**Background**

Demolition contractors and hire firms need to break concrete inside buildings, where a digger can't enter and a man with a hand breaker is at risk. They need a small tracked demolition robot: an electric machine with an arm and a breaker, driven by remote control from a safe place. The customers repair their machines in plain workshops with a welder, a drill and a lathe.

**Goals**

- Carry any tool up to 105 kg, over the full reach.
- Reach 2.4 m out from the turning axis and 3.0 m up from the floor, with the breaker.
- Cover a 200 degree sector without moving the base.
- Work from a site supply of 400 V, with a motor of 9.2 kW.
- Travel at 2.5 km/h and climb 30 degrees.
- Obey an operator 150 m away.

**Constraints**

- Packed for travel, without tool and supply lead: through an opening 700 mm wide and 1.2 m high, and into a hoist 1.9 m long.
- Mass 570 kg without tool.
- Set up and work in a corridor 1.4 m wide, without tipping.
- Tools bolt on with six M12 screws: four in a row at 27 and 68 mm each side of the middle, two at 72 mm each side, 151 mm lower. They are hydraulic and take up to 27 L/min at 17 MPa.
- Nothing may drop if a hose bursts. Stop controls on the machine and at the operator; no restart by itself.
- Dust, rain, falling rubble, air up to 30 °C, breaking all day.
- 60 machines a year, at a works cost of about €25,000 each.

The maker is a general machine builder with machining, sheet, welding and assembly shops. Foundries, forges, moulders, heat treaters, electronics firms and hydraulic dealers supply the rest.

## Design

## What the tool asks at full stretch

I take the 105 kg tool with its centre 0.5 m ahead of its pivot. The two outer arm links are estimated at 32 and 30 kg with their cylinders. With these two out level and link 1 about 43° up, the moment is 2.7 kNm about the elbow and 3.5 kNm about the shoulder. These two figures, the 700 mm opening and the corridor shape the machine.

## An arm that reaches 2.4 m and packs into 1.9 m

| Choice | Taken | Alternative | Why it loses |
|---|---|---|---|
| Arm | three links: 620, 940, 626 mm | two links, 620 and 1,566 | packed length 2.08 m |
| | | two equal links | packed height 1.33 m on the tracks |
| Elbow cylinder's foot | on the turret | on link 1 | shoulder cylinder then carries all 3.5 kNm, but gives 25.0 kN × 0.113 m = 2.8 kNm |
| Footing | four folding legs | tracks alone | 301 kg·m tips it over the track's edge, 163 holds it |
| Turning | worm slew drive, 240° | cylinder on a crank | dead points less than 200° apart |
| Cylinder bore | 50 mm for all eight | 40 mm | pushes 21.4 kN; the elbow needs 26 |

With its foot on the turret, the elbow cylinder also helps to lift link 1. The price is that its stroke alone can't limit the elbow. Two tails on link 2 therefore land on 16 mm pads inside link 1.

## Force at each joint

At 17 MPa a 50 mm bore pushes 33.4 kN. With a 25 mm rod it pulls 25.0 kN.

| Axis | Needs | Has |
|---|---|---|
| Shoulder | 17 kN, estimated | 25.0 kN |
| Elbow, arm raised | 2.7 kNm / 0.104 m = 26 kN; 32 kN estimated over all poses | 33.4 kN |
| Wrist | 1.26 kNm / 0.137 m = 9.2 kN | 33.4 kN |
| Tool tilt, right up with the tool level | 0.52 kNm / 0.024 m = 22 kN | 25.0 kN |
| Slew, floor 5° out of level | about 0.3 kNm | 40 Nm × 62 × 0.4 = 1.0 kNm |
| Leg, half the weight on one toe | 3.5 kN × 0.463 m = 1.6 kNm | 33.4 kN × 0.061 m = 2.0 kNm |
| Tracks, 30° | 711 kg × 9.81 × 0.5 = 3.5 kN | 2 × 330 Nm / 0.102 m = 6.5 kN |

Each barrel has a load-holding valve welded on, set to 25 MPa, and to 30 MPa on the push side of the legs. It is the joint's brake, and no hose lies between it and the load. It lets the elbow and wrist cylinders hold 49 kN, the shoulder and tilt cylinders, which pull, 37 kN and a leg cylinder 59 kN, so one leg holds 59 kN × 0.061 m = 3.6 kNm. The whole machine on one toe asks 720 kg × 9.81 × 0.463 m = 3.3 kNm, and 25 MPa would hold only 3.0. At 30 MPa the barrel's wall carries about 225 MPa of its 355.

A 25 mm pin has 438 mm² left where the fork shears it across its M8 thread, so 59 kN in double shear gives 67 MPa. Link 2 bends most at the elbow cylinder's lug. Its two 8 mm sides are 128 mm deep there, less the 25 mm bore, and 2.4 kNm gives nearly 80 MPa without counting the webs. Fatigue at welds, bores and barrel ports is still to be worked out.

## Standing in a corridor

The feet span 1,230 mm and sweep out to 1,336 while unfolding. With the arm out sideways at full stretch, tool and outer links tip with about 248 kg·m about the toes. The other 544 kg hold with 544 × 0.615 = 335. That ratio of 1.35 is static; the breaker's kick is not in it. Excavators may carry 75% of the load that tips them, which is here 0.75 × (335 − 48) / 1.90 m = 113 kg, with 48 kg·m for the links and the tool 1.90 m beyond the toes. A span of 1,150 mm would allow only 0.75 × (310 − 51) / 1.94 m = 100 kg. Each foot therefore runs 49 mm out past its leg; 720 kg on one toe bends its 25 mm bar with 24 MPa.

## The tilt linkage

A rocker and a link turn the tool from about 53° up to 78° down. Right up, the cylinder's effective lever on the tool is only about 24 mm, so a stop at the piston would load the linkage hard. The link's front eye lands in saddles on link 3 instead, with 2 mm of stroke left. Saddles that let the tool go 3° further up would bring the lever down to 19 mm, where the heaviest tool asks 27 kN and the cylinder pulls 25.0. The tool's cheeks pass 1.5 mm outside the rockers, so all three rocker pins lie flush.

## Power, oil and heat in a 340 mm tub

The pump delivers 27 L/min × 17 MPa = 7.7 kW. Its shaft takes 10 cm³ × 17 MPa × 2,900 rpm = 8.2 kW before friction, 89% of the motor's 9.2 kW. There are 211 mm between floor and deck. A standard frame 132 motor is about 260 across, so I take a compact one of 204. It lies lengthwise, with a bell housing and jaw coupling to the pump.

Breaking leaves up to 4.5 kW in the oil. Cooler, tank, cylinders and tool shed 92 W/K together, so the oil settles 49 K over the air.

## Pieces, materials, processes

Sixty machines a year don't repay casting patterns or forging dies for the structure. Cut plate also suits customers who repair by welding.

| Pieces | Material | Process | What it asks |
|---|---|---|---|
| Chassis, deck, turret, legs, links | structural steel S355 | laser, some bent, welded | pin bores and bearing seats machined after welding |
| Covers, cylinder guards | steel DC01 | laser, folded or rolled | round bar welded along the covers' exposed edges |
| Tank | mild steel S235 | laser, folded, welded | lid tapped before welding |
| Sprockets; their hubs | wear steel 450 HB; steel C45 | laser; turned | eight screws, so teeth can be changed |
| Pins, rollers | alloy steel 42CrMo4 | turned, hardened, ground | a 0.4 mm cone in the pins' inside corners |
| Bushes | phosphor bronze | turned | bore allows for closing in when pressed |
| Barrels; rods | structural steel S355 | sawn, honed; ground, chromed | collar welded on before honing |
| Glands, pistons | cast iron | turned | one size for all eight cylinders |
| Bell housing | aluminium 6061-T6 | turned | pilots for motor and pump |

One bore means 480 equal pistons, glands and collars a year, instead of small lots of several sizes. This choice and the cut plate are where I spend least.

Motor, pump, valve banks, track motors, tracks, slew drive, cooler, breaker and switchgear are bought.

## Hoses and cables

Turret hoses twist in the slew drive's 180 mm centre; a dog ends the turn at 120° each way. Wrist, tilt and tool lines run inside links 1 and 2, out of the rubble. The two tool lines leave link 2 through bulkhead elbows and go on outside to the breaker. The supply lead hangs from a boom behind the machine, away from the tracks.

Stop button, radio stop, phase monitor and tank switch all open two contactors in series. Only the start button closes them again, and only if both have dropped.

The operator wears a belt transmitter with two joysticks and a stop button. It is bought as a set with the receiver and rated 200 m like it; the receiver must also open its stop contacts when the signal fails. The model's parts list doesn't name that, the joysticks or the transmitter's stop button yet.

## Assembly and service

1. Weld the chassis; fit idlers, rollers, motor, pump, track motors and tracks.
2. Bolt on each leg bracket with its two legs, from outside.
3. Fit the deck with slew drive and tank, then the electrical box.
4. Bolt on the turret; pin the arm link by link.
5. Fit arm valves, cooler and breaker; lay hoses, fill and bleed; close belly plate and covers.

The belly plate opens the tub from below. The housing's lid and back come off with four screws each and carry no wires. Every arm and leg pin has a flush grease nipple.

## Check against the brief

| Target | Verdict |
|---|---|
| Tool 105 kg | to be tested: right up, the tilt needs 22 kN and has 25.0; the elbow works at 96% of its force, which leaves 0.7 MPa for friction and line loss; if their sum comes out higher, its lever must grow |
| Reach 2.4 m out, 3.0 m up | met: 2.78 and 3.33 m |
| Sector 200° | met: 240° |
| 400 V, 9.2 kW | met: motor rated 400 V, 9.2 kW |
| 2.5 km/h | met: 450°/s × 0.102 m = 2.9 km/h |
| Climb 30° | force met; grip and balance to be tested |
| Operator at 150 m | to be tested: receiver and transmitter rated 200 m |
| 700 mm opening | met: 635 mm over the hub caps |
| 1.2 m high, 1.9 m long | met: 1.09 m on its legs, 0.99 on its tracks; 1.65 m long |
| 570 kg without tool | missed: 664 to 674 kg with the 58 kg breaker leaves 606 to 616; a lighter chassis would tip sooner, so I ask the buyer whether about 615 will do |
| 1.4 m corridor | width met: 1,336 mm; static margin not shown: 113 kg allowed at full stretch, 105 asked, but on estimated masses and without link 1's lean; recalculate with weighed parts, and lengthen the feet if it falls short; tipping to be tested, at rest and with the breaker running |
| Tool screws, oil supply | screws met: six M12 at 27, 68 and 72 mm, the last two 151 lower; the pump gives 27 L/min at 17 MPa, but the tool gets less by the loss in valves and hoses: find it, and set the pump higher if the motor bears it |
| Burst hose | met by layout: a valve on each of the eight barrels |
| Stops, no self-restart | circuit on the machine complete; to be tested with the transmitter's stop |
| Dust, rain, falling rubble | to be tested: covers fitted, guards on all cylinders but the shoulder's, which needs one, electrical box to IP66, arm pins without seals |
| Breaking all day at 30 °C | to be tested: oil at about 79 °C; the motor's heat in the closed tub needs its own sum |
| 60 a year | suits the processes chosen |
| €25,000 | not costed; cut plate and the common cylinder bore serve it, but the parts list must be priced before release |

Weak spots, all still open:

- The right hub caps stand 33 mm outside the track and take knocks; the left side's flat caps should replace them.
- The system holds about 24 litres, less than one minute of pump flow, so the oil has little time to settle; if it foams in the test, the tank must grow.
- The arm pins have no seals; fresh grease has to push the dust out until the bosses get some.
- Lowering the shoulder with the elbow fully open loads the elbow's stops, by an estimated 49 kN a side, for which tails, pads and welds must be calculated.

Open points, which the model that follows doesn't meet:

- Mass: its release waits for the buyer's answer.
- Falling rubble: the shoulder cylinder still needs a guard.

design.py (build123d, millimetres) builds the pieces and their assembly, and ends with product, the parts list, where each made piece names the folder of its shop programs. Part 1 of 5:

FILE: design.py
import functools
import math

from build123d import *


# ---------------------------------------------------------------- sheet, plate and fits
SHEET, TANK_WALL = 2.28, 3.04
T5, T6, T8, T10, T13, T16 = 4.76, 6.35, 7.94, 9.53, 12.7, 15.88  # plates, by their nearest millimetre
CLEAR = {4: 4.5, 6: 6.6, 8: 9, 10: 11, 12: 13.5}  # clearance holes
RUN, PRESS, WELD_GAP = 0.06, 0.05, 0.2  # off the pin, on the bush, round a welded boss
CLOSE_IN = 0.04  # a bush's bore shrinks so much when it is pressed in
LEAD_IN, COUNTERSINK = 0.5, 18  # at a pin's bore; for an M8 screw to ISO 10642

# ---------------------------------------------------------------- pivots
PIN, MAIN_PIN = 25, 30
SEAT = {20: 25, PIN: 30, MAIN_PIN: 36}  # the bore for each pin's bush
BUSH_LENGTH = {20: 25, PIN: 25, MAIN_PIN: 30}
HEAD, HEAD_HEIGHT = {PIN: 40, MAIN_PIN: 50}, 6
HITCH_HEAD_HEIGHT = 11
FLUSH_HEAD, SPRING_PIN, SPRING_PIN_LENGTH = 2, 5, 40  # the rockers' end pins lie flush: a cone at one end, a spring pin through the other
SHOULDERED_END, SHOULDERED_PRESS = 22, 0.04  # their middle pin is caught between them by its shoulders, so that no cross hole cuts the bow
DOWEL, DOWEL_LENGTH, DOWEL_PROUD, DOWEL_SLOT = 6, 12, 5, 6.35  # it stands in a slot of each pin's head, so that the pin turns in the greased bushes and never in the fork
DOWEL_HOLE, DOWEL_AT = DOWEL - 0.02, {d: head / 2 - 1 for d, head in HEAD.items()}
DOWELS_TOWARD = {"bracket": (0, 228), "leg": (330, 180), "turret": (-70, 10), "link 1": (490, 0), "link 2": (236, 60), "link 3": (130, 0), "hitch": (-6, 60)}  # a point in each fork's plate
PIN_FLOAT, PIN_THREAD, GREASE_WAY, GREASE_AT, NIPPLE_SEAT = 0.2, 18, 6.8, 44, 16
EYE_D, EYE_FLAT, EYE_FLAT_LENGTH, BOSS_D = 46, 19.3, 34, 50
NARROW, MIDDLE, WIDE = 84 - 2 * T8, 86, 107  # gaps of the three kinds of fork
EYE_END_D, EYE_MIDDLE, LINK_FLAT_LENGTH = 38, MIDDLE - 4, 52  # the eyes of the tilt linkage are turned down where they pass over the sides of link 3
END_PLAY = 1
GRIP_NARROW, GRIP_MIDDLE, GRIP_WIDE, GRIP_LEG = NARROW + 2 * T8, MIDDLE + 2 * T10, WIDE + 2 * T10, WIDE + 2 * T6
HITCH_GAP = 129  # the hitch's cheeks pass outside the rockers
GRIP_HITCH = HITCH_GAP + 2 * T10

# ---------------------------------------------------------------- cylinders, measured from the base pin
BORE, ROD_D, BARREL_D = 50, 25, 57.15
CAP_FACE, CAP_SPIGOT = 38, 4
BARRELS = {"Long barrel 50": 440, "Tilt barrel": 295, "Short barrel": 251}  # to the gland's outer face
PIPES = {face: piece.replace(" 50", "") + " pipe" for piece, face in BARRELS.items()}
STOP_TUBES = {"Shoulder stop tube": 128, "Elbow stop tube": 112, "Short stop tube": 25, "Leg stop tube": 12}  # on the rod, so that the stroke ends where the joint's range does
CYLINDERS = {"shoulder": ("Long barrel 50", "Shoulder stop tube", 558), "elbow": ("Long barrel 50", "Elbow stop tube", 563), "wrist": ("Long barrel 50", "Short stop tube", 490),
             "tilt": ("Tilt barrel", "Short stop tube", 434), "leg": ("Short barrel", "Leg stop tube", 300)}  # the number is the length between the pins, drawn right in
FACE, STOP_TUBE = {kind: BARRELS[row[0]] for kind, row in CYLINDERS.items()}, {kind: STOP_TUBES[row[1]] for kind, row in CYLINDERS.items()}
SHUT = {kind: row[2] for kind, row in CYLINDERS.items()}
CAP_NECK = {**dict.fromkeys(CYLINDERS, 0), "tilt": 35}  # the tilt link's eye passes over this length of neck when the tool is right up
SPARE_STROKE = 0.8  # the necked cap's spigot is so much shorter, so that the linkage lands on link 3 before the piston does on the cap
EARLY_LANDING = {**dict.fromkeys(CYLINDERS, 0), "tilt": 1.2}  # and it lands so much before the cylinder is drawn right in, where the lever on the tool would be too short
GLAND_LENGTH, GLAND_HEAD, GLAND_THREAD, GLAND_PITCH, COLLAR_LENGTH, SPANNER_CIRCLE = 38, 6, 53, 1.5, 36, 22
PISTON_LENGTH, PISTON_RECESS, PISTON_BORE_DEPTH, ROD_LEAD = 30, 8, 13, 1.3
ROD_PITCH, ROD_THREAD, ROD_END, EYE_NECK, LOCK_NUT = 1.5, 29.5, 18, 40, (38, 7)  # the rod is screwed 22 into its eye and locked by a nut: 420 mm2 for a pull of 37 kN at most
ROD_GROOVE, RECESS_GROOVE = (31, -21, -16), (28.2, 25.5, 28.5)  # diameter, from, to
WIPER_GROOVE, WIPER_MOUTH = (33, -7, -2), 30.5  # ISO 6195 type A: the lip stands out through the mouth
PISTON_GROOVE, RING_GROOVE = (9, 12, 18), (4, -34, -30.6)  # diameter under the bore's, from, to
PORT_AT, PORT_BACK, PORT_D, PORT_LEAN, ELBOW_AXIS, ELBOW_NOSE = 50, 53, 6, 22, 37, 19
HOLDING_VALVE, HOLDING_TOP, HOLDING_NOSE = (-12, 48), 48, 24  # its two ends from the port that it sits on; its top from the barrel's axis; its nipples
PIPE_D, PIPE_WALL, PIPE_SOCKET = 7.938, 1.2, 8  # steel line from that valve to the other port
PIPE_BORE = PIPE_D - 2 * PIPE_WALL
GUARD_SECTION = {"rod": (2.3, 14), "barrel": (T8, 20)}  # room round the barrel, and how far the flanges pass the axis
GUARDS = {"elbow": {"rod": (-8, 400), "barrel": (42, 452)}, "wrist": {"rod": (-8, 400), "barrel": (42, 452)}, "tilt": {"rod": (-22, 280), "barrel": (45, 363)}}  # from and to, each from its own pin
GUARD_CUT_BACK, GUARD_SEAT, GUARD_SCREWS = 50, (44, 20), {"rod": (26, 16.5), "barrel": (24, 14)}  # the screws' middle along the guard, and half their spacing
GUARD_SLOT, SLIDER_BACK, SLIDER_HOLE, SLIDER_HEAD = (36, 12), 14, 6, {"rod": 2, "barrel": 3}  # three plastic sliders guide each guard's free end

# ---------------------------------------------------------------- chassis and tracks
TRACK_OUT, TRACK_WIDTH = 300, 110
TRACK_Y = TRACK_OUT - TRACK_WIDTH / 2
AXLE_Z, WHEEL_R, BELT, LUG, HORN = 218, 96, 16, 6, 9
TRACK_PITCH, TEETH, TRACK_LINKS, TOOTH_R = 71, 9, 27, 106
SPROCKET_X = -317
IDLER_X = SPROCKET_X + (TRACK_LINKS - TEETH) * TRACK_PITCH / 2
HUB_D, HUB_FLANGE, HUB_CIRCLE, HUB_START = 128, 172, 78, 196
DEEP_CAP, CAP_WALL, CAP_BOSS, CAP_HOLLOW = 43, 5, 50, 36  # the right hub caps stand 33 proud of the track, the left ones 3
ROLLER_XS, ROLLER_R, ROLLER_AXLE = (-158, 0, 158), 35, 20
ROLLER_Z = AXLE_Z - WHEEL_R + ROLLER_R
ROLLER_PLAY, YOKE_PLAY = 2, 3  # in the welded and painted frame, whose gap holds to 0.5
AXLE_THREAD, AXLE_PITCH, AXLE_HEAD, AXLE_FLATS, AXLE_FLOAT = 16, 1.5, (28, 7), 22, 1.5  # a roller's axle is screwed into the chassis; its head stands clear of the frame and inside the track
TUB_IN, FLOOR_Z, TUB_TOP, DECK_Z = 170, 136, 297, 352
TUB_OUT = TUB_IN + T10
FRAME_IN, FRAME_REAR, FRAME_TOP, FRAME_BOTTOM = 283.5, -208, 295, 138
FRAME_OUT, FRAME_GAP = FRAME_IN + T6, FRAME_IN - TUB_OUT
AXLE_SLOT, TENSION_X, YOKE_REACH, YOKE_HEIGHT = 24, 120, 106, 44
GREASE_X, ROLLER_SEAL = 140, 4  # the tensioner's nipple; the width of a roller's seal
IDLER_SPACER, IDLER_SHIM, BEARING_6205 = 3, 1, (25, 52, 15)  # the shims are chosen to suit the welded yoke; the bearings are sealed on both sides
IDLER_SEAT = BEARING_6205[1] - 0.02  # N7, as the outer ring turns under load
YOKE_GAP = FRAME_GAP - YOKE_PLAY - 2 * T8
IDLER_HUB_D, IDLER_HUB_LENGTH = 69, YOKE_GAP - 2 * (IDLER_SPACER + IDLER_SHIM)
FRAME_END_Z, FRAME_END_PROUD = (136, 299), 4
HATCH_X, HATCH_HALF, HATCH_LAP = (-400, 40), 125, 22  # in the floor, under pump, valves and tank fittings
FLANGE_FACE, FLANGE_HALF, FLANGE_Z = 470, 186, (140, 323)
TUB_END = FLANGE_FACE - T13
FLANGE_SCREWS = [(side * y, z) for side in (-1, 1) for y, z in ((100, 162), (156, 182), (156, 272), (76, 300))]
HOSE_WINDOW = (66, 60, 258)  # width, height, middle
TRACK_MOTOR_D, TRACK_MOTOR_CIRCLE, TRACK_SHAFT, TRACK_MOTOR_PORTS = 96, 62, 32, (-112, -137)
MOTOR_Z, MOTOR_D, MOTOR_LENGTH, MOTOR_SHAFT = 246, 204, 305, 28
MOTOR_SPIGOT, MOTOR_CIRCLE = 110, 65  # IEC B14 flange FT130
PUMP_PILOT, PUMP_HOLES, PUMP_SHAFT = 82.55, 106.4, 19.05  # SAE A two-bolt flange
BULKHEAD_X, BEAM_X, BELL_D, BELL_BORE, BELL_LENGTH = 75, -80, 150, 76, 88
RAIL_START, RISER_END, RAIL_WIDTH = 150, 335, 34
RAIL_Y = TUB_IN - RAIL_WIDTH / 2
RAIL_SCREWS, PAD_X, PAD_SCREW, PAD_LENGTH, BEAM_FOOT = (170, 212, 320), BEAM_X + T10 / 2, 24, 80, 245
CHASSIS_VALVE = (46, 172)  # its front end and its lower side
VALVE_SECTION, VALVE_INLET, VALVE_END, VALVE_WIDTH, VALVE_HEIGHT, VALVE_TAB = 30, 45, 34, 60, 55, 14
# Hoses by their outside. At 27 L/min the oil runs 6.3 m/s in the feed (bore 9.5), 3.6 in the tool's lines and the returns (12.7), and 0.9 in the suction line (25)
SIGNAL_HOSE, WORK_HOSE, FEED_HOSE, MAIN_HOSE, SUCTION_HOSE = 8, 10, 17, 20, 34

# ---------------------------------------------------------------- legs, as (outward, up)
FEET_LENGTH, FEET_SPAN, FOOT_WIDTH, FOOT_LENGTH, FOOT_HEIGHT = 1300, 1230, 133.35, 145, 25.4
LEG_X = (FEET_LENGTH - FOOT_WIDTH) / 2
LEG_PIVOT, LEG_BASE_PIN, LEG_ROD_PIN = (152, 228), (136, 308), (506, 92)
LEG_KNEE, LEG_NOSE, LEG_TOE, LEG_HEEL, LEG_SHIN = (365, 289), (534, 185), (566, FOOT_HEIGHT), (482, FOOT_HEIGHT), (265, 105)
LEG_GUARD_TOP, LEG_GUARD_WEB, LEG_GUARD_TIP, LEG_GUARD_SCREWS = 377, (172, 274), (360, 314), (212, 240)
LEG_GAP, DOUBLER_D, FOOT_ROUND = WIDE - 2 * T10, {PIN: 56, MAIN_PIN: 66}, 12  # rings inside the leg's sides widen the pins' seats to 16
NECK, NECK_TOP, BRACKET_BOTTOM, WING, WING_Z = 101.6, 305, 192, (35, 41), 268
NECK_LENGTH = LEG_X - GRIP_NARROW / 2 - FLANGE_FACE - T13

# ---------------------------------------------------------------- deck, rear housing and supply
DECK_HALF, DECK_REAR, DECK_FRONT = 251, -460, 458
DECK_TOP, DECK_IN = DECK_Z + T10, DECK_HALF - T6
BRIDGE_X, BRIDGE_Z = (-186, -137), 420
COVER_TOP, COVER_FRONT, COVER_SKIRT, COVER_ROUND = 427, 468, 377, 22
COVER_SCREWS, HOUSING_SCREWS = [(62, 387), (440, 387)], [(-440, 383), (-215, 433)]
COVER_HALF, EDGE_BAR, RIM_BAR = DECK_HALF + SHEET, 15.875, 12.7  # bent bars round the edges of deck cover and housing, and of the turret's covers
HOUSING = [(-470, 367), (-470, 680), (-230, 680), (-185, 590), (-185, 422)]
HOUSING_ROUND, LID_SEAM, BACK_SEAM, LID_GAP = 32, -340, 644, 0.5  # the lid lies ahead of x, the back under z; neither carries a wire
LEDGE_WIDTH, LID_LEDGE, BACK_LEDGE = 24, (-297, 86, 28), (505, 200, 85)  # middle, length, and the screws from the middle
RECESS_X, RECESS_Z, RECESS_DEPTH = (-434, -276), (600, 656), 20  # in the left side, which no leg covers
CONTROLS = {"Stop button": (-405, 40, 30), "Start button": (-357, 30, 14), "Radio receiver": (-308, 48, 28)}  # x, head, height
CONTROL_DEPTH = 45
TANK_REAR, TANK_BACK, TANK_FRONT, TANK_WING, TANK_HALF, TANK_TOP, TANK_BENDS = -452, -318, -193, 94, 240, 596, (17, 4)
TANK_X, TANK_FLOOR = (TANK_BACK + TANK_FRONT) / 2, DECK_TOP + TANK_WALL
TANK_STUDS = [(-300, -148), (-212, -148), (-212, 148), (-360, 148)]
STUBS = {"Suction stub": (92, 40, 36, 24), "Return stub": (-25, 24, 22, 12), "Case drain stub": (-135, 18, 16, 7)}  # y, body, thread, bore: 28L, 15L and 10L of ISO 8434-1
STUB_DROP, STUB_RISE, SOCKET, DRAIN_PLUG, SIGHT_GLASS = 26, 22, (28, 14), (-410, 135), (170, 550)  # the sockets are M20 x 1.5
BREATHER, LEVEL_SWITCH, BAFFLE_Y, BAFFLE_HEIGHT, FILTER_D, FILTER_HOLES = (-240, 195), (-285, 165), 35, 130, 60, 38
MANHOLE_Y, MANHOLE_WIDTH, MANHOLE_LAP, GASKET, GASKET_FITTED = (-72, 120), 85, 17.5, 1.5, 1.2  # for cleaning
MANHOLE_TOP = TANK_TOP + GASKET_FITTED + T6
DECK_SLOTS = [(-406, -59, 58, 204), (-148, -138, 40, 44)]  # for cables and slew hoses: x, y, length, width
# The electrical box stands behind the tank with its door to the rear. Its own x runs to the machine's right, its y upward and its z to the door
BOX, BOX_AT, BOX_WALL, BOX_BOSS, GLAND_BOSS, MOUNT_HEIGHT = (320, 270, 123.5), (-72, 507), 1.5, 5.5, 5.5, 15
BOX_MOUNTS, BOX_EARTHS = [(x, y) for x in (-125, 125) for y in (-110, 18)], [(99, 60), (99, 92)]
BOX_GLANDS = {"mains": ("top", -72, 42, 20), "level switch": ("left", 99, 22, 12), "receiver": ("left", 119, 44, 12), "start button": ("left", 119, 70, 12), "stop button": ("left", 119, 96, 12),
              "turret trunk": ("bottom", -70, 85, 20), "arm sensor": ("bottom", -30, 60, 12), "fan supply": ("bottom", -30, 88, 12), "motor": ("bottom", 30, 62, 20),
              "chassis coils": ("bottom", 70, 88, 16), "chassis sensor": ("bottom", 74, 60, 12)}  # wall, along it, z, thread
EARTH_TANK, EARTH_BOOM = (-425, 165), (-365, 140)  # welded studs
PANEL, PANEL_TOP, PANEL_POST = (304, 236), BOX_BOSS + T5, 10
DIN_Y, DIN_HALF, DEVICE_HALF, NOSE_HALF, SHELF = 48, 154, 42, 22, 44  # 34 and more for wires at each end of a device, 105 over the rail
SWITCHGEAR = {"Safety relay": (22.5, 102), "Control breaker": (36, 70), "Terminal block": (36, SHELF), "Phase monitor": (22.5, 90), "Motor breaker": (45, 92), "Contactor": (45, 100), "Power supply": (55, 104)}  # width, height
RAIL_ROW = ["Safety relay", "Control breaker", "Terminal block", "Phase monitor", "Motor breaker", "Contactor", "Contactor", "Power supply"]
BOX_BOARDS = {"arm": (-70, -66), "chassis": (70, -66)}
BOOM_X, BOOM_Z, BOOM_END, BOOM_D, BOOM_BORE, BOOM_ELBOW, BOOM_BEND, BOOM_PLATE = -375, 730, -745, 25.4, 22.2, 33.4, 38, (-432, LID_SEAM)
COUPLER_AT, COUPLER_LENGTH, PLUG_X = (-890, 480), 170, -1160
BOARD, BOARD_HOLES, STANDOFF = (130, 76, 1.6), [(x, y) for x in (-60, 60) for y in (-33, 33)], 8
SOCKETS = {"J1": (-40, -27, 2), "J2": (0, 29, 8), "J3": (40, -27, 3)}  # x, y, pins in a row

# ---------------------------------------------------------------- turret, measured from the slew axis
SLEW_X, SLEW_TOP, SLEW_RANGE, SLEW_RATIO = 72, 442, 120, 62
SLEW_R, RING_R, SLEW_BORE, SLEW_HEIGHT, WORM_X, SLEW_PORTS = 165, 150, 180, 60, 185, (-206, -185)
SLEW_PILOT, PILOT_HEIGHT, SEAT_DEPTH, WORM_Z = 192, 4, 1, 31.5  # deck and turret disc are faced and bored for the bearing after welding
SLEW_SEAT = DECK_TOP - SEAT_DEPTH
RING_HEIGHT = SLEW_TOP + SEAT_DEPTH - SLEW_SEAT
SLEW_DOG = (100, 120, 8)  # radii and half angle of the dog that ends the slew
SLEW_BOLTS = [(142 * math.cos(a), 142 * math.sin(a)) for a in (math.radians(22.5 + 45 * k) for k in range(8))]
RING_BOLTS = [(120 * math.cos(a), 120 * math.sin(a)) for a in (math.radians(18 + 36 * k) for k in range(10))]
DISC_TOP = SLEW_TOP + T13
SHELL_R, SHELL_OFFSET, SHELL_END, SHELL_GAP, SHELL_CORNER, SHELL_TOP = 260, 20, 231, 75, 20.6, 627
SLOTS, SLOT_ANGLE, SLOT_WIDTH, SLOT_Z = 9, 6.3, 11, (510, 610)
POSTS, POST_D = [(x, 106) for x in (-196, 196)], 15.875
HOOD_Y, HOOD_WIDTH, HOOD_HEIGHT, HOOD_X = 114, 50, 41, (-14, 48, 106)
LAMP_X, LAMP_LEAD_X, SILL_X, SILL_TOP = 74, 36, 170, 480
ARM_VALVE = (112, 140)
# Breaking leaves up to 4.5 kW in the oil. Two fans drive 0.11 m3/s from the arm's slot through the core and out of the right cover's slots: 72 W/K, and 20 more leave by tank, cylinders and tool,
# so the oil settles 50 K over the air
COOLER_SIZE, COOLER_Y, COOLER_FOOT, COOLER_PORTS, COOLER_TANK = (264, 63, 157), -132, (144, -172), (-100, 36), 30
FAN, FAN_DEPTH, THERMOSTAT_X, FOAM, COOLER_LIP = 120, 38, -40, (236, 12, 6), 9  # the foam lies on a lip of the cooler, and the roof squeezes it to 4
GROMMETS = {"Hose grommet": (26, T6, MAIN_HOSE + 0.4), "Lamp grommet": (14, SHEET, 8), "Blanking plug": (22, T6, 0)}  # hole, wall, bore

# ---------------------------------------------------------------- arm; each link's points are (along, across) from its first pin
SHOULDER_Z, LINK_1, LINK_2, LINK_3 = 530, 620, 940, 626
LINK_1_RISE, RAISED = 55.5, 69  # link 1 above the level; the shoulder's angle when the arm is folded
REAR_BASE, FRONT_BASE = (-147, 30), (115, -8)  # cylinder pins in the turret
HORN_1, DEPTH_1 = (666, 82), 92
LIFT_LUG, FOLD_LUG, DEPTH_2, WINDOW_2 = (156, -48), (312, -63), 96, (236, -25.5, 113, 27)
HOSE_PLATE_X, HOSE_PLATE_HOLE = 671, (87, 3)
TOOL_LINE_X, BELLY_WINDOW, HOSE_END_HEIGHT, ELBOW_SNOUT, BULKHEAD_THREAD = 612, (270, 385, 23), 22, 24, 20  # each tool line passes its side of link 2 by a bulkhead elbow
ELBOW_OPEN = 12  # the tails of link 2 meet two pads in link 1 when the elbow has opened so far
TAIL_BACK = [(68, 170, 0), (94, 186, -25.5), (80, 202, 0)]  # radius and angle from the elbow, and the hollow in which the shoulder rod's eye lies when the arm is folded
TAIL_FACE, TAIL_ROOT = [(80, 211), (64, 215)], 24  # it leans like a tooth's flank, and runs out in this radius
TAIL_DOUBLER = (90, 250)  # between these angles a second plate lies on the tail, clear of the hoses
PAD_FACE, PAD_SLOPE, PAD_HEEL, PAD_REAR = 24, 223, 26, (470, 8)  # the pad's face; the edge that link 2 folds past, and its length; the rear corner, over the hoses
HORN_3, HEAD_3, DEPTH_3, ROCKER_X, CLAMP_X, CLAMP_HEIGHT = (157, -157), (0, 123), 72, 526, 195, 32
SCALLOP, BACK_3 = (428, 6, 30), [(470, 10), (300, 10), (215, 32), (130, 32)]  # link 3's sides and back make room for the tilt cylinder when the tool is right up
SADDLE, SADDLE_BLEND, SADDLE_SEAT = (515, 38, 17), (34, 20), 20  # on each side of link 3, behind the rocker: its crown, its feet, and the seat in which the tilt link's eye ends the tool's way up
WEB_SET_BACK, PORT_ROOM = 4, 11  # link 1's belly lies deeper, to clear the elbow cylinder's valve
WEBS = {"Link 1 back": (40, 535, MIDDLE, T6), "Link 1 belly": (40, 480, MIDDLE, T6), "Link 2 back": (15, 885, NARROW, T5), "Link 3 belly": (62, 590, MIDDLE, T6)}  # from, to, width, thickness
ROCKER, ROCKER_BOW, ROCKER_WIDTH, TILT_LINK, LINK_BAR = 165, 44, 55, 130, (25.4, 44.45)
ROCKER_ROD_PIN, ROCKER_LUG = (109, 17), 26  # the cylinder's pin, and the lug round it inside the bow
ROCKER_BLENDS = (63, -43, -48), (115, -39, -30)  # the hollows that run from the lug to the bow's ends
HITCH_PIN, HITCH_EAR, HITCH_LOBE, HITCH_WINDOW, STUD_HEIGHT = (-7, 125), 27, (-46, 56), (-6, 62), 8
TOOL_FACE, TOOL_HALF, TOOL_Z, WEDGE_Z = 46, 85, (-33, 144), (-8, 121)
TOOL_SCREWS = [(side * y, z) for side in (-1, 1) for y, z in ((68, 131), (27, 131), (72, -20))]
BREAKER_Z, BREAKER_HALF, BREAKER_NOSE = 46, 72, 540
CHISEL_TIP, CHISEL_D, CHISEL_POINT = 745, 30, 45
SHANK_D, SHANK_LENGTH, CHISEL_PLAY = 45, 160, 45  # the chisel's size of 45 is that of its shank in the breaker
BREAKER_BACK = TOOL_FACE + 2 * T13
BREAKER_SCREWS, BREAKER_PORT, BREAKER_THREAD = [(133, 25), (133, 52), (133, 79), (470, 46)], (212, 50), 22


# ---------------------------------------------------------------- plane geometry and sketches


def turned(point, angle, origin=(0, 0)):
    """A point turned by an angle and laid off from an origin."""
    c, s = math.cos(math.radians(angle)), math.sin(math.radians(angle))
    return (origin[0] + point[0] * c - point[1] * s, origin[1] + point[0] * s + point[1] * c)


def heading(start, end):
    return math.degrees(math.atan2(end[1] - start[1], end[0] - start[0]))


def corner_angle(a, b, opposite):
    """In a triangle, between the sides a and b."""
    return math.degrees(math.acos((a**2 + b**2 - opposite**2) / (2 * a * b)))


def wrapped_edges(circles, closed=True):
    """The line that runs round circles (x, y, r): anticlockwise where r is positive, clockwise where negative; (x, y) is a corner."""
    circles = [(*c, 0)[:3] for c in circles]
    runs = []
    for a, b in zip(circles, circles[1:] + circles[:1] * closed):
        angle = heading(a, b) - math.degrees(math.asin((b[2] - a[2]) / math.dist(a[:2], b[:2])))
        runs.append((turned((0, -a[2]), angle, a), turned((0, -b[2]), angle, b), angle))
    edges = []
    for k, (start, end, angle) in enumerate(runs):
        edges.append(Edge.make_line(start, end))
        if (closed or k + 1 < len(runs)) and math.dist(end, onward := runs[(k + 1) % len(runs)][0]) > 1e-6:
            edges.append(Edge.make_tangent_arc(end, turned((1, 0), angle), onward))
    return edges


def wrapped(*circles):
    return Face(Wire(wrapped_edges(circles)))


def corner_circle(before, corner, after, radius):
    """The circle that rounds a corner, signed as wrapped() takes it."""
    turn = (heading(corner, after) - heading(before, corner) + 180) % 360 - 180
    signed = math.copysign(radius, turn)
    return (*turned((-radius * math.tan(math.radians(abs(turn) / 2)), signed), heading(before, corner), corner), signed)


def rounded(*corners):
    """A polygon, anticlockwise; a third number rounds that corner."""
    ring = zip(corners[-1:] + corners, corners, corners[1:] + corners[:1])
    return wrapped(*(corner_circle(a, b, c, b[2]) if len(b) > 2 else b for a, b, c in ring))


def strip_along(circles, t):
    """The section of a sheet that lies to the left of a wrapped line."""
    outer = wrapped_edges(circles, closed=False)
    ends = [edge @ k + (edge % k).rotate(Axis.Z, 90) * t for edge, k in ((outer[0], 0), (outer[-1], 1))]
    inner = wrapped_edges([tuple(ends[0])[:2], *((x, y, r - t) for x, y, r in circles[1:-1]), tuple(ends[1])[:2]], closed=False)
    return Face(Wire([*outer, Edge.make_line(outer[-1] @ 1, ends[1]), *inner, Edge.make_line(ends[0], outer[0] @ 0)]))


def strip(path, t, radius):
    """The section of a sheet that lies to the left of a path and is bent with that inside radius."""
    bends = [corner_circle(a, b, c, radius + t * (corner_circle(a, b, c, 1)[2] > 0)) for a, b, c in zip(path, path[1:], path[2:])]
    return strip_along([path[0], *bends, path[-1]], t)


def half_section(*points):
    """A turned piece's section (r, z), to be revolved about Z."""
    return Plane.XZ * Face(Wire.make_polygon(points))


def holes(d, *centres):
    """Round holes in the sketch at hand."""
    with Locations(*centres):
        Circle(d / 2, mode=Mode.SUBTRACT)


def window(x0, x1, y0, y1, radius, mode=Mode.SUBTRACT):
    with Locations(((x0 + x1) / 2, (y0 + y1) / 2)):
        RectangleRounded(x1 - x0, y1 - y0, radius, mode=mode)


def block(x0, x1, y0, y1, z0, z1, mode=Mode.ADD):
    """A box between these faces, in the part at hand."""
    with Locations(((x0 + x1) / 2, (y0 + y1) / 2, (z0 + z1) / 2)):
        Box(abs(x1 - x0), abs(y1 - y0), abs(z1 - z0), mode=mode)


def round_bar(d, start, way, length, mode=Mode.ADD):
    """A cylinder from a point along a direction, in the part at hand."""
    add(Solid.make_cylinder(d / 2, length, Plane(start, z_dir=way)), mode=mode)


def bore(d, start, way, depth):
    round_bar(d, start, way, depth, Mode.SUBTRACT)


def pin_bores(t, d, fork, *centres):
    """Bores for pins through a plate of that fork, with a lead-in on both faces and the dowel's hole beside each."""
    r = d / 2
    for centre in centres:
        section = half_section((0, 0), (r + LEAD_IN, 0), (r, LEAD_IN), (r, t - LEAD_IN), (r + LEAD_IN, t), (0, t))
        revolve(Pos(*centre) * section, Axis(centre, Z), mode=Mode.SUBTRACT)
        bore(DOWEL_HOLE, turned((DOWEL_AT[d], 0), heading(centre, DOWELS_TOWARD[fork]), centre), Z, t)


def bar_seam(d):
    """How far from a cover's outline its sheets end, where a bar of that diameter rounds the edge."""
    return d / 2 + math.sqrt(SHEET * (d - SHEET)) + 0.02


def make_edge_bar(d, circles):
    """A round bar, bent in its plane along a wrapped line."""
    path = Wire(wrapped_edges(circles, closed=False))
    with BuildPart() as part:
        with BuildSketch(Plane(path @ 0, z_dir=path % 0)):
            Circle(d / 2)
        sweep(path=path)
    return part.part


def nipple(d, start, way, length=10):
    """A hose nipple with its hexagon."""
    extrude(Plane(start, z_dir=way) * Face(Wire.make_polygon([turned((d / 2 + 2.5, 0), 60 * k) for k in range(6)])), length / 2)
    round_bar(d + 1, start, way, length)


def circle_of(radius, count, first=0, centre=(0, 0)):
    return [turned((radius, 0), first + 360 * k / count, centre) for k in range(count)]


X, Y, Z = Vector(1, 0, 0), Vector(0, 1, 0), Vector(0, 0, 1)

# the arm's pins as (x, z)
SHOULDER = (SLEW_X, SHOULDER_Z)
ELBOW = turned((LINK_1, 0), LINK_1_RISE, SHOULDER)
WRIST = turned((LINK_2, 0), 0, ELBOW)
TIP = turned((LINK_3, 0), 0, WRIST)
ROCKER_FOOT, HITCH_TOP = turned((ROCKER_X, 0), 0, WRIST), turned(HITCH_PIN, 0, TIP)
ROCKER_SPAN = math.dist(ROCKER_FOOT, HITCH_TOP)
ROCKER_RISE = heading(ROCKER_FOOT, HITCH_TOP) + corner_angle(ROCKER, ROCKER_SPAN, TILT_LINK)
ROCKER_TOP, ROCKER_MIDDLE = turned((ROCKER, 0), ROCKER_RISE, ROCKER_FOOT), turned(ROCKER_ROD_PIN, ROCKER_RISE, ROCKER_FOOT)
BOW_CENTRE = (ROCKER / 2, ROCKER_BOW / 2 - ROCKER**2 / (8 * ROCKER_BOW))
LEG_CYLINDER_RISE = heading(LEG_BASE_PIN, LEG_ROD_PIN)


# ---------------------------------------------------------------- pins, bushes and eyes


def make_pin(d, grip, height=HEAD_HEIGHT):
    """Hardened and ground. Grease goes in at the head and comes out between the two bushes; the slot in the head takes the fork's dowel."""
    r, rim, end = (d - RUN) / 2, HEAD[d] / 2, grip + PIN_FLOAT
    with BuildPart() as part:
        revolve(half_section((0, -height), (rim - 1, -height), (rim, 1 - height), (rim, 0), (r + 0.4, 0), (r, 0.4), (r, end - 1.5), (r - 1, end), (0, end)), Axis.Z)
        bore(8, (0, 0, end), -Z, PIN_THREAD)
        bore(NIPPLE_SEAT, (0, 0, -height), Z, 4)
        bore(8, (0, 0, -height), Z, 12)
        bore(GREASE_WAY, (0, 0, -height), Z, height + GREASE_AT + 3)
        bore(4, (0, 0, GREASE_AT), X, d)
        with BuildSketch():
            with Locations((DOWEL_AT[d] + 5, 0)):
                SlotCenterToCenter(10, DOWEL_SLOT)
        extrude(amount=-height, mode=Mode.SUBTRACT)
    return part.part


def make_rocker_pin():
    """Hardened, ground and greased like the others, and flush with both rockers: its cone bears in the left one, and a spring pin holds it in the right one."""
    r = (PIN - RUN) / 2
    with BuildPart() as part:
        revolve(half_section((0, 0), (r + FLUSH_HEAD - 0.3, 0), (r + FLUSH_HEAD - 0.3, 0.3), (r, FLUSH_HEAD), (r, GRIP_WIDE - 0.6), (r - 0.5, GRIP_WIDE), (0, GRIP_WIDE)), Axis.Z)
        bore(NIPPLE_SEAT, (0, 0, 0), Z, 4)
        bore(8, (0, 0, 0), Z, 12)
        bore(GREASE_WAY, (0, 0, 0), Z, GREASE_AT + 3)
        bore(4, (0, 0, GREASE_AT), X, PIN)
        bore(SPRING_PIN, (-PIN, 0, GRIP_WIDE - T10 / 2), X, 2 * PIN)
    return part.part


def make_shouldered_pin():
    """The tilt cylinder's pin in the rockers, hardened, ground and greased like the others. It is pressed into the right rocker, and the left one slips on."""
    r, slip, tight, root = (PIN - RUN) / 2, (SHOULDERED_END - RUN) / 2, (SHOULDERED_END + SHOULDERED_PRESS) / 2, 0.4
    left, right = T10 + PIN_FLOAT, T10 + WIDE
    with BuildPart() as part:
        revolve(half_section((0, 0), (slip - 0.5, 0), (slip, 0.6), (slip, left - root), (slip + root, left), (r - 0.2, left), (r, left + 0.4),
                             (r, right), (tight + root, right), (tight, right + root), (tight, GRIP_WIDE - 0.6), (tight - 0.5, GRIP_WIDE), (0, GRIP_WIDE)), Axis.Z)
        bore(NIPPLE_SEAT, (0, 0, 0), Z, 4)
        bore(8, (0, 0, 0), Z, 12)
        bore(GREASE_WAY, (0, 0, 0), Z, GREASE_AT + 3)
        bore(4, (0, 0, GREASE_AT), X, PIN)
    return part.part


def make_cap(d, height=HEAD_HEIGHT):
    """Holds a pin by one countersunk M8 screw."""
    with BuildPart() as part:
        revolve(half_section((4.5, 0), (d / 2, 0), (d / 2, height - 1), (d / 2 - 1, height), (COUNTERSINK / 2, height), (4.5, height + 4.5 - COUNTERSINK / 2)), Axis.Z)
    return part.part


def make_hub_cap():
    with BuildPart() as part:
        round_bar(HUB_D, (0, 0, 0), Z, T13)
        with Locations((0, 0, T13)):
            CounterSinkHole(CLEAR[8] / 2, COUNTERSINK / 2, counter_sink_angle=90)
    return part.part


def make_deep_hub_cap(hollow=True):
    """A drum, hollow from behind round the boss that its screw clamps."""
    r = HUB_D / 2
    with BuildPart() as part:
        revolve(half_section((0, 0), (r - 0.5, 0), (r, 0.5), (r, DEEP_CAP - 2), (r - 2, DEEP_CAP), (0, DEEP_CAP)), Axis.Z)
        if hollow:
            with BuildSketch():
                Circle(r - CAP_WALL)
                holes(CAP_BOSS, (0, 0))
            extrude(amount=CAP_HOLLOW, mode=Mode.SUBTRACT)
        with Locations((0, 0, DEEP_CAP)):
            CounterSinkHole(CLEAR[8] / 2, COUNTERSINK / 2, counter_sink_angle=90)
    return part.part


def make_bush(d):
    r, seat, length = (d + CLOSE_IN) / 2, (SEAT[d] + PRESS) / 2, BUSH_LENGTH[d]
    with BuildPart() as part:
        revolve(half_section((r + 0.5, 0), (seat - 0.5, 0), (seat, 1), (seat, length - 1), (seat - 0.5, length), (r + 0.5, length), (r, length - 0.5), (r, 0.5)), Axis.Z)
    return part.part


def make_boss(d, outside, gap):
    """A tube for two bushes, to run in a fork of that gap."""
    r, rim, half = SEAT[d] / 2, outside / 2, (gap - END_PLAY) / 2
    with BuildPart() as part:
        revolve(half_section((r + 1, -half), (rim, -half), (rim, half), (r + 1, half), (r, half - 1), (r, 1 - half)), Axis.Z)
    return part.part


def make_eye(gap):
    """A boss with a flat, where the cap or link is welded on."""
    with BuildPart() as part:
        add(make_boss(PIN, EYE_D, gap))
        block(EYE_FLAT, EYE_D, -EYE_D, EYE_D, -EYE_FLAT_LENGTH / 2, EYE_FLAT_LENGTH / 2, Mode.SUBTRACT)
    return part.part


def make_stepped_eye(gap):
    """An eye of the tilt linkage: its full diameter goes in between the sides of link 3, its ends pass over them."""
    r, rim, end, half, middle = SEAT[PIN] / 2, EYE_D / 2, EYE_END_D / 2, (gap - END_PLAY) / 2, EYE_MIDDLE / 2
    with BuildPart() as part:
        revolve(half_section((r + 1, -half), (end, -half), (end, -middle), (rim, -middle), (rim, middle), (end, middle), (end, half), (r + 1, half), (r, half - 1), (r, 1 - half)), Axis.Z)
        block(EYE_FLAT, EYE_D, -EYE_D, EYE_D, -LINK_FLAT_LENGTH / 2, LINK_FLAT_LENGTH / 2, Mode.SUBTRACT)
    return part.part


def make_rod_eye(gap):
    """In one piece with its neck, which is tapped for the rod and has a seat for the guard toward +Y."""
    r, seat, (along, half) = EYE_D / 2, BARREL_D / 2 + GUARD_SECTION["rod"][0], GUARD_SCREWS["rod"]
    with BuildPart() as part:
        with BuildSketch():
            add(wrapped((0, 0, r), (EYE_NECK, -r), (EYE_NECK, seat), (8, seat)))
            holes(SEAT[PIN], (0, 0))
        extrude(amount=r, both=True)
        add(make_boss(PIN, EYE_D, gap))
        bore(ROD_D, (EYE_NECK, 0, 0), -X, EYE_NECK)
        for z in (-half, half):
            bore(6, (along, seat, z), -Y, 12)
    return part.part


def make_sleeve(inside, outside, length):
    with BuildPart() as part:
        with BuildSketch():
            Circle(outside / 2)
            holes(inside, (0, 0))
        extrude(amount=length)
    return part.part


def make_plate(length, width, t, *cuts):
    """A plain plate about its middle; cuts are round holes (d, x, y)."""
    with BuildPart() as part:
        with BuildSketch():
            Rectangle(length, width)
            for d, *centre in cuts:
                holes(d, tuple(centre))
        extrude(amount=t)
    return part.part


# ---------------------------------------------------------------- cylinders: Z runs from the base pin to the rod, the ports look along -X


def port_angles():
    return 180 - PORT_LEAN, 180 + PORT_LEAN


def make_cylinder_cap(neck=0):
    """Its neck and cone leave a groove against the eye, which takes a weld of 8 all round."""
    rim, spigot, end = BARREL_D / 2 - 0.4, BORE / 2 - 0.05, CAP_FACE + CAP_SPIGOT - (SPARE_STROKE if neck else 0)
    with BuildPart() as part:
        revolve(half_section((0, EYE_FLAT - neck), (ROD_D / 2, EYE_FLAT - neck), (ROD_D / 2, 23), (rim, 33), (rim, CAP_FACE), (spigot, CAP_FACE),
                             (spigot, end - 1), (spigot - 1, end), (0, end)), Axis.Z)
    return part.part


def make_barrel(face):
    """Honed tube, with a port at each end."""
    with BuildPart() as part:
        with BuildSketch(Plane.XY.offset(CAP_FACE)):
            Circle(BARREL_D / 2)
            holes(BORE, (0, 0))
        extrude(amount=face - GLAND_HEAD - COLLAR_LENGTH - CAP_FACE)
        for z, angle in zip((PORT_AT, face - PORT_BACK), port_angles()):
            bore(PORT_D, (0, 0, z), turned((1, 0), angle), BORE)
    return part.part


def make_collar():
    """Welded to the barrel's mouth; it carries the gland's thread and the seat of its O-ring. z = 0 is the gland's outer face."""
    rim, r, seat, top = BARREL_D / 2 - 0.1, GLAND_THREAD / 2, BORE / 2, -GLAND_HEAD
    with BuildPart() as part:
        revolve(half_section((seat, top - COLLAR_LENGTH), (rim, top - COLLAR_LENGTH), (rim, top), (r, top), (r, top - 18), (min(seat + 1, r - 0.54 * GLAND_PITCH), top - 18), (seat, top - 21)), Axis.Z)
    return part.part


def make_gland():
    r, rim, thread, nose = ROD_D / 2 + 0.05, BARREL_D / 2 - 0.4, GLAND_THREAD / 2, BORE / 2 - 0.05
    with BuildPart() as part:
        revolve(half_section((r + 0.5, -GLAND_LENGTH), (nose - 1, -GLAND_LENGTH), (nose, 2 - GLAND_LENGTH), (nose, -20), (thread - 1, -20), (thread, -19), (thread, -GLAND_HEAD),
                             (rim, -GLAND_HEAD), (rim, -1), (rim - 1, 0), (WIPER_MOUTH / 2, 0), (WIPER_MOUTH / 2, WIPER_GROOVE[1]), (r, WIPER_GROOVE[1]), (r, 0.5 - GLAND_LENGTH)), Axis.Z)
        for d, z0, z1 in (ROD_GROOVE, WIPER_GROOVE):
            bore(d, (0, 0, z0), Z, z1 - z0)
        for d, z0, z1 in ((BORE - RING_GROOVE[0], *RING_GROOVE[1:]), (2 * thread - 2.4, -GLAND_HEAD - 3, -GLAND_HEAD)):
            revolve(half_section((d / 2, z0), (rim, z0), (rim, z1), (d / 2, z1)), Axis.Z, mode=Mode.SUBTRACT)
        for x, y in circle_of(SPANNER_CIRCLE, 4, 45):  # for a face spanner
            bore(4, (x, y, 0), -Z, 4)
    return part.part


def make_piston():
    """Screwed on the rod's end; an O-ring in the recess keeps the oil from passing along the screw."""
    rim, nose, groove, (_, z0, z1) = BORE / 2 - 0.05, BORE / 2 - 3, (BORE - PISTON_GROOVE[0]) / 2, PISTON_GROOVE
    with BuildPart() as part:
        revolve(half_section((0, 0), (nose, 0), (nose, 5), (rim - 1, 5), (rim, 7), (rim, z0), (groove, z0), (groove, z1), (rim, z1), (rim, 23), (rim - 1, 25),
                             (nose, 25), (nose, PISTON_LENGTH), (0, PISTON_LENGTH)), Axis.Z)
        bore(ROD_D + 0.1, (0, 0, PISTON_LENGTH), -Z, PISTON_RECESS)
        bore(RECESS_GROOVE[0], (0, 0, RECESS_GROOVE[1]), Z, RECESS_GROOVE[2] - RECESS_GROOVE[1])
        bore(20, (0, 0, 0), Z, PISTON_BORE_DEPTH)
        bore(CLEAR[12], (0, 0, 0), Z, PISTON_LENGTH)
    return part.part


def rod_length(kind):
    return SHUT[kind] - ROD_END - (CAP_NECK[kind] + CAP_FACE + CAP_SPIGOT + PISTON_LENGTH - PISTON_RECESS)


def stroke(kind):
    return FACE[kind] - GLAND_LENGTH - CAP_FACE - CAP_SPIGOT - PISTON_LENGTH - STOP_TUBE[kind]


def make_rod(kind):
    """Ground and hard chromed; z = 0 is the piston's end, whose chamfer leads the seals on. The other end is threaded M25 x 1.5 for the eye."""
    r, end = ROD_D / 2, rod_length(kind)
    with BuildPart() as part:
        revolve(half_section((0, 0), (r - ROD_LEAD, 0), (r, ROD_LEAD), (r, end - ROD_LEAD), (r - ROD_LEAD, end), (0, end)), Axis.Z)
        bore(12, (0, 0, 0), Z, 24)
    return part.part


def make_stop_tube(length):
    return make_sleeve(25.35, 31.75, length)


def make_port_pipe(face):
    return make_sleeve(PIPE_BORE, PIPE_D, face - PORT_BACK - PORT_AT - HOLDING_VALVE[1] - ELBOW_NOSE + 2 * PIPE_SOCKET)


def guard_screws(kind, end):
    """Across the guard's web, and along it."""
    along, half = GUARD_SCREWS[end]
    return [(side * half, along) if end == "rod" else (0, GUARDS[kind][end][0] + along + side * half) for side in (-1, 1)]


def guard_sliders(kind, end):
    """On the inside of web and flanges: the place of each, and the way out."""
    inside, z, x = BARREL_D / 2 + GUARD_SECTION[end][0], GUARDS[kind][end][1] - SLIDER_BACK, 0 if end == "rod" else 23
    return [(Vector(inside, 0, z), X), (Vector(x, inside, z), Y), (Vector(x, -inside, z), -Y)]


def make_cylinder_guard(kind, end):
    """A channel that is screwed to the rod's eye or to a seat on the barrel, and runs along Z from that end's pin; its web lies toward +X."""
    (start, length), (room, lip) = GUARDS[kind][end], GUARD_SECTION[end]
    back = BARREL_D / 2 + room + SHEET
    with BuildPart() as part:
        extrude(Pos(0, 0, start) * strip([(-lip, -back), (back, -back), (back, back), (-lip, back)], SHEET, SHEET), length - start, dir=Z)
        with BuildSketch(Plane.XZ):
            if end == "rod":
                Polygon((-lip - 1, start - 1), (24.5, start - 1), (24.5, 10), (14, 24), (-lip - 1, 44), align=None)
            else:
                Polygon((-lip - 1, start - 1), (14, start - 1), (14, start + 8), (-lip - 1, start + 58), align=None)
                Polygon((-lip - 1, length - GUARD_CUT_BACK - 14), (2, length - GUARD_CUT_BACK), (14, length - 24), (14, length + 1), (-lip - 1, length + 1), align=None)
        extrude(amount=back, both=True, mode=Mode.SUBTRACT)
        with BuildSketch(Plane.YZ.offset(back)):
            with Locations(*guard_screws(kind, end)):
                Circle(CLEAR[6] / 2)
            if (kind, end) == ("tilt", "rod"):
                with Locations((0, 6)):
                    SlotOverall(*GUARD_SLOT, rotation=90)
        extrude(amount=-SHEET, mode=Mode.SUBTRACT)
        for at, way in guard_sliders(kind, end):
            bore(SLIDER_HOLE, at, way, SHEET)
    return part.part


def make_guard_seat():
    return make_plate(*GUARD_SEAT, T8, *((6, side * GUARD_SCREWS["barrel"][1], 0) for side in (-1, 1)))


# ---------------------------------------------------------------- chassis: plates along the machine are drawn in (x, z), those across it in (y, z)


def valve_length(sections):
    return VALVE_INLET + sections * VALVE_SECTION + VALVE_END


def valve_holes(sections):
    """Along the bank from its inlet end, and across it."""
    return [(-12, VALVE_WIDTH / 2), (valve_length(sections) + 12, VALVE_WIDTH / 2)]


def chassis_valve_screws():
    return [(CHASSIS_VALVE[0] - along, CHASSIS_VALVE[1] + across) for along, across in valve_holes(7)]


def track_motor_screws():
    return circle_of(TRACK_MOTOR_CIRCLE, 4, 45, (SPROCKET_X, AXLE_Z))


def make_chassis_side():
    with BuildPart() as part:
        with BuildSketch():
            add(rounded((-TUB_END, FLOOR_Z), (-390, 118, 30), (-290, 118, 30), (-235, FLOOR_Z, 30), (TUB_END, FLOOR_Z), (TUB_END, 280), (380, 312, 30), (RISER_END, DECK_Z), (BULKHEAD_X, DECK_Z),
                        (BULKHEAD_X, TUB_TOP, 4), (-235, TUB_TOP, 30), (-290, 316, 30), (-390, 316, 30), (-TUB_END, 283)))
            holes(TRACK_MOTOR_D + 1, (SPROCKET_X, AXLE_Z))
            holes(10, *track_motor_screws())
            holes(8, *chassis_valve_screws())
            holes(AXLE_THREAD, *((x, ROLLER_Z) for x in ROLLER_XS))
            with Locations((IDLER_X, AXLE_Z)):
                SlotCenterToCenter(AXLE_SLOT, BEARING_6205[0] + 0.4, mode=Mode.SUBTRACT)
        extrude(amount=T10)
    return part.part


def hatch_screws():
    (x0, x1), reach = HATCH_X, HATCH_LAP / 2
    return [(x0 + (x1 - x0) * k / 3, side * (HATCH_HALF + reach)) for k in range(4) for side in (-1, 1)] + [(x0 - reach, 0), (x1 + reach, 0)]


def make_chassis_floor():
    with BuildPart() as part:
        with BuildSketch():
            Rectangle(2 * TUB_END, 2 * TUB_IN)
            window(*HATCH_X, -HATCH_HALF, HATCH_HALF, 25)
            holes(6, *hatch_screws())
            holes(20, (-440, 60), (420, 0))  # drain holes
        extrude(amount=T5)
    return part.part


def make_belly_plate():
    with BuildPart() as part:
        with BuildSketch():
            window(HATCH_X[0] - HATCH_LAP, HATCH_X[1] + HATCH_LAP, -HATCH_HALF - HATCH_LAP, HATCH_HALF + HATCH_LAP, 15, Mode.ADD)
            holes(CLEAR[6], *hatch_screws())
            holes(20, (0, 100))  # drain hole
        extrude(amount=T5)
    return part.part

def make_flange(screw_hole):
    """The chassis' tapped end plate, or the leg bracket's flange, through which the driver reaches the pins' screws."""
    width, height, z = HOSE_WINDOW
    with BuildPart() as part:
        with BuildSketch():
            window(-FLANGE_HALF, FLANGE_HALF, *FLANGE_Z, 15, Mode.ADD)
            window(-width / 2, width / 2, z - height / 2, z + height / 2, 12)
            holes(screw_hole, *FLANGE_SCREWS)
            if screw_hole == CLEAR[12]:
                holes(14, *((side * y, z) for side in (-1, 1) for y, z in (LEG_PIVOT, LEG_BASE_PIN)))
        extrude(amount=T13)
    return part.part


def make_motor_bulkhead():
    with BuildPart() as part:
        with BuildSketch():
            add(rounded((-TUB_IN, FLOOR_Z + T5), (TUB_IN, FLOOR_Z + T5), (TUB_IN, DECK_Z), (96, DECK_Z), (70, 326, 10), (-70, 326, 10), (-96, DECK_Z), (-TUB_IN, DECK_Z)))
            holes(MOTOR_SPIGOT, (0, MOTOR_Z))
            holes(CLEAR[8], *circle_of(MOTOR_CIRCLE, 4, 45, (0, MOTOR_Z)))
            for y in (-130, 130):
                window(y - 24, y + 24, 225, 318, 15)
        extrude(amount=T10)
    return part.part


def make_deck_beam():
    """Carries the rear of the deck. Its feet reach down between the chassis sides and are welded to them on both faces; hoses pass through its arch, and the pads lie in its notches."""
    notch = TUB_IN - RAIL_WIDTH
    right = [(110, 336, 15), (140, 300), (TUB_IN - 12, BEAM_FOOT), (TUB_IN, BEAM_FOOT), (TUB_IN, TUB_TOP), (TUB_OUT, TUB_TOP), (TUB_OUT, DECK_Z), (TUB_IN, DECK_Z), (TUB_IN, DECK_Z - T13), (notch, DECK_Z - T13), (notch, DECK_Z)]
    with BuildPart() as part:
        with BuildSketch():
            add(rounded(*right, *((-y, *rest) for y, *rest in right[::-1])))
        extrude(amount=T10)
    return part.part


def make_deck_rail():
    return make_plate(RISER_END - RAIL_START, RAIL_WIDTH, T13, *((12, x - (RAIL_START + RISER_END) / 2, 0) for x in RAIL_SCREWS))


def make_deck_pad():
    return make_plate(PAD_LENGTH, RAIL_WIDTH, T13, (12, -PAD_SCREW, 0), (12, PAD_SCREW, 0))


# ---------------------------------------------------------------- tracks


def make_track_frame_side():
    with BuildPart() as part:
        with BuildSketch():
            add(rounded((FRAME_REAR + T10, FRAME_BOTTOM), (264, FRAME_BOTTOM, 8), (300, 172, 20), (366, 186, 25), (366, 250, 25), (322, 274, 10), (308, FRAME_TOP, 8), (FRAME_REAR + T10, FRAME_TOP)))
            holes(GROMMETS["Blanking plug"][0], (GREASE_X, AXLE_Z))  # for the grease gun
            holes(ROLLER_AXLE + 0.3, *((x, ROLLER_Z) for x in ROLLER_XS))
            with Locations((IDLER_X, AXLE_Z)):
                SlotCenterToCenter(AXLE_SLOT, BEARING_6205[0] + 0.4, mode=Mode.SUBTRACT)
        extrude(amount=T6)
    return part.part


def make_track_frame_top():
    return make_plate(-2 * FRAME_REAR - T10, FRAME_GAP, T5)


def make_track_frame_rib():
    """Backs the tensioner."""
    return make_plate(FRAME_GAP, 2 * (FRAME_TOP - T5 - AXLE_Z) - 50, T10, (20.2, 0, -25))


def make_track_frame_end():
    """Closes the frame at the rear, and stands a little proud of its side."""
    return make_plate(FRAME_OUT + FRAME_END_PROUD - TUB_OUT, FRAME_END_Z[1] - FRAME_END_Z[0], T10)


def make_yoke_arm():
    with BuildPart() as part:
        with BuildSketch():
            add(wrapped((-YOKE_REACH, -YOKE_HEIGHT / 2), (0, 0, YOKE_HEIGHT / 2), (-YOKE_REACH, YOKE_HEIGHT / 2)))
            holes(BEARING_6205[0] + 0.3, (0, 0))
        extrude(amount=T8)
    return part.part


def make_yoke_back():
    return make_plate(FRAME_GAP - YOKE_PLAY, YOKE_HEIGHT, T10, (12.2, 0, 0))


def make_sprocket():
    """Its teeth reach into the track's pockets; the track lies on the rim between them."""
    with BuildPart() as part:
        with BuildSketch():
            Circle(WHEEL_R)
            with PolarLocations(0, TEETH, 180):
                add(rounded((WHEEL_R - 4, -15), (TOOTH_R, -7, 4), (TOOTH_R, 7, 4), (WHEEL_R - 4, 15)))
            holes(HUB_D + 0.3, (0, 0))
            holes(CLEAR[8], *circle_of(HUB_CIRCLE, 8))
        extrude(amount=T16)
    return part.part


def make_sprocket_hub():
    """z = 0 bears on the motor shaft's shoulder."""
    seat, end, r = TRACK_Y - T16 / 2 - HUB_START, FRAME_OUT - HUB_START, TRACK_SHAFT / 2
    with BuildPart() as part:
        revolve(half_section((r + 1, 0), (29, 0), (30, 1), (30, seat - 12), (HUB_FLANGE / 2, seat - 12), (HUB_FLANGE / 2, seat), (HUB_D / 2, seat), (HUB_D / 2, end - 1),
                             (HUB_D / 2 - 1, end), (r, end), (r, 1)), Axis.Z)
        block(0, r + 3.3, -5, 5, 0, end, Mode.SUBTRACT)  # keyway to DIN 6885
        for x, y in circle_of(HUB_CIRCLE, 8):
            bore(8, (x, y, 0), Z, end)
    return part.part


def make_idler_disc():
    with BuildPart() as part:
        with BuildSketch():
            Circle(WHEEL_R)
            holes(IDLER_HUB_D + WELD_GAP, (0, 0))
            holes(14, *circle_of(HUB_CIRCLE - 2, 8))
        extrude(amount=T16)
    return part.part


def make_idler_hub():
    seat, width, end = IDLER_SEAT / 2, BEARING_6205[2], IDLER_HUB_LENGTH
    with BuildPart() as part:
        revolve(half_section((seat + 0.5, 0), (IDLER_HUB_D / 2, 0), (IDLER_HUB_D / 2, end), (seat + 0.5, end), (seat, end - 0.5), (seat, end - width), (22, end - width),
                             (22, width), (seat, width), (seat, 0.5)), Axis.Z)
    return part.part


def make_idler_sleeve():
    return make_sleeve(BEARING_6205[0] + 0.4, 31.75, IDLER_HUB_LENGTH - 2 * BEARING_6205[2])


def make_idler_spacer():
    return make_sleeve(BEARING_6205[0] + 0.4, 31.75, IDLER_SPACER)


def make_idler_axle():
    """Plain, tapped at both ends."""
    r, length = (BEARING_6205[0] - 0.02) / 2, FRAME_OUT - TUB_IN - 1
    with BuildPart() as part:
        revolve(half_section((0, 0), (r - 0.6, 0), (r, 1), (r, length - 1), (r - 0.6, length), (0, length)), Axis.Z)
        bore(8, (0, 0, 0), Z, 22)
        bore(8, (0, 0, length), -Z, 22)
    return part.part


def make_roller_axle():
    """A shoulder bolt: z = 0 bears on the chassis side, and the shank floats in the frame's outer plate."""
    r, thread, rim, neck = (ROLLER_AXLE - RUN) / 2, AXLE_THREAD / 2, AXLE_HEAD[0] / 2, FRAME_OUT + AXLE_FLOAT - TUB_OUT
    end, relief = neck + AXLE_HEAD[1], thread - 0.8 * AXLE_PITCH
    with BuildPart() as part:
        revolve(half_section((0, -11), (thread - 1, -11), (thread, -10), (thread, -2), (relief, -2), (relief, 0), (r - 0.3, 0), (r, 0.5), (r, neck - 0.4), (r + 0.4, neck), (rim, neck),
                             (rim, end - 1), (rim - 1, end), (0, end)), Axis.Z)
        for side in (-1, 1):
            block(side * AXLE_FLATS / 2, side * (rim + 1), -rim, rim, neck, end, Mode.SUBTRACT)
    return part.part


def make_roller():
    """A spool whose waist clears the track's guide horns; z = 0 is its inner end."""
    r, waist, end, middle = SEAT[ROLLER_AXLE] / 2, ROLLER_R - HORN - 2, FRAME_GAP - ROLLER_PLAY, TRACK_Y - TUB_OUT - ROLLER_PLAY / 2
    with BuildPart() as part:
        revolve(half_section((r + 1, 0), (waist, 0), (waist, 14), (ROLLER_R - 1, 14), (ROLLER_R, 15), (ROLLER_R, middle - 24), (waist, middle - 24), (waist, middle + 24), (ROLLER_R, middle + 24),
                             (ROLLER_R, end - 1), (ROLLER_R - 1, end), (r + 1, end), (r, end - 1), (r, 1)), Axis.Z)
    return part.part


# ---------------------------------------------------------------- legs, drawn in (outward, up)


def make_bracket_neck():
    with BuildPart() as part:
        with BuildSketch():
            RectangleRounded(NECK, NECK, 2 * T8)
            RectangleRounded(NECK - 2 * T8, NECK - 2 * T8, T8, mode=Mode.SUBTRACT)
        extrude(amount=NECK_LENGTH)
    return part.part


def make_bracket_gusset():
    with BuildPart() as part:
        with BuildSketch():
            Polygon((0, 0), (0, -44), (6, -44), (NECK_LENGTH - 14, -4), (NECK_LENGTH - 14, 0), align=None)
        extrude(amount=T10)
    return part.part


def make_bracket_wing():
    return make_plate(*WING, T10)


def make_bracket_cheek(hoses=False):
    (py, pz), (by, bz), (width, height, z) = LEG_PIVOT, LEG_BASE_PIN, HOSE_WINDOW
    with BuildPart() as part:
        with BuildSketch():
            add(wrapped((-py, pz, pz - BRACKET_BOTTOM), (py, pz, pz - BRACKET_BOTTOM), (by, bz, 27), (62, NECK_TOP + 32, -32), (-62, NECK_TOP + 32, -32), (-by, bz, 27)))
            holes(BOSS_D + WELD_GAP, (-py, pz), (py, pz))
            if hoses:
                window(-width / 2, width / 2, z - height / 2, z + height / 2, 12)
        extrude(amount=T8)
        pin_bores(T8, PIN, "bracket", (-by, bz), (by, bz))
    return part.part


def make_bracket_web(length):
    return make_plate(length, NARROW, T8)


def make_leg_side():
    with BuildPart() as part:
        with BuildSketch():
            add(wrapped((*LEG_PIVOT, 50), (144, 172), (141, 158), LEG_SHIN, LEG_HEEL, LEG_TOE, LEG_NOSE, LEG_KNEE))
        extrude(amount=T6)
        pin_bores(T6, MAIN_PIN, "leg", LEG_PIVOT)
        pin_bores(T6, PIN, "leg", LEG_ROD_PIN)
    return part.part
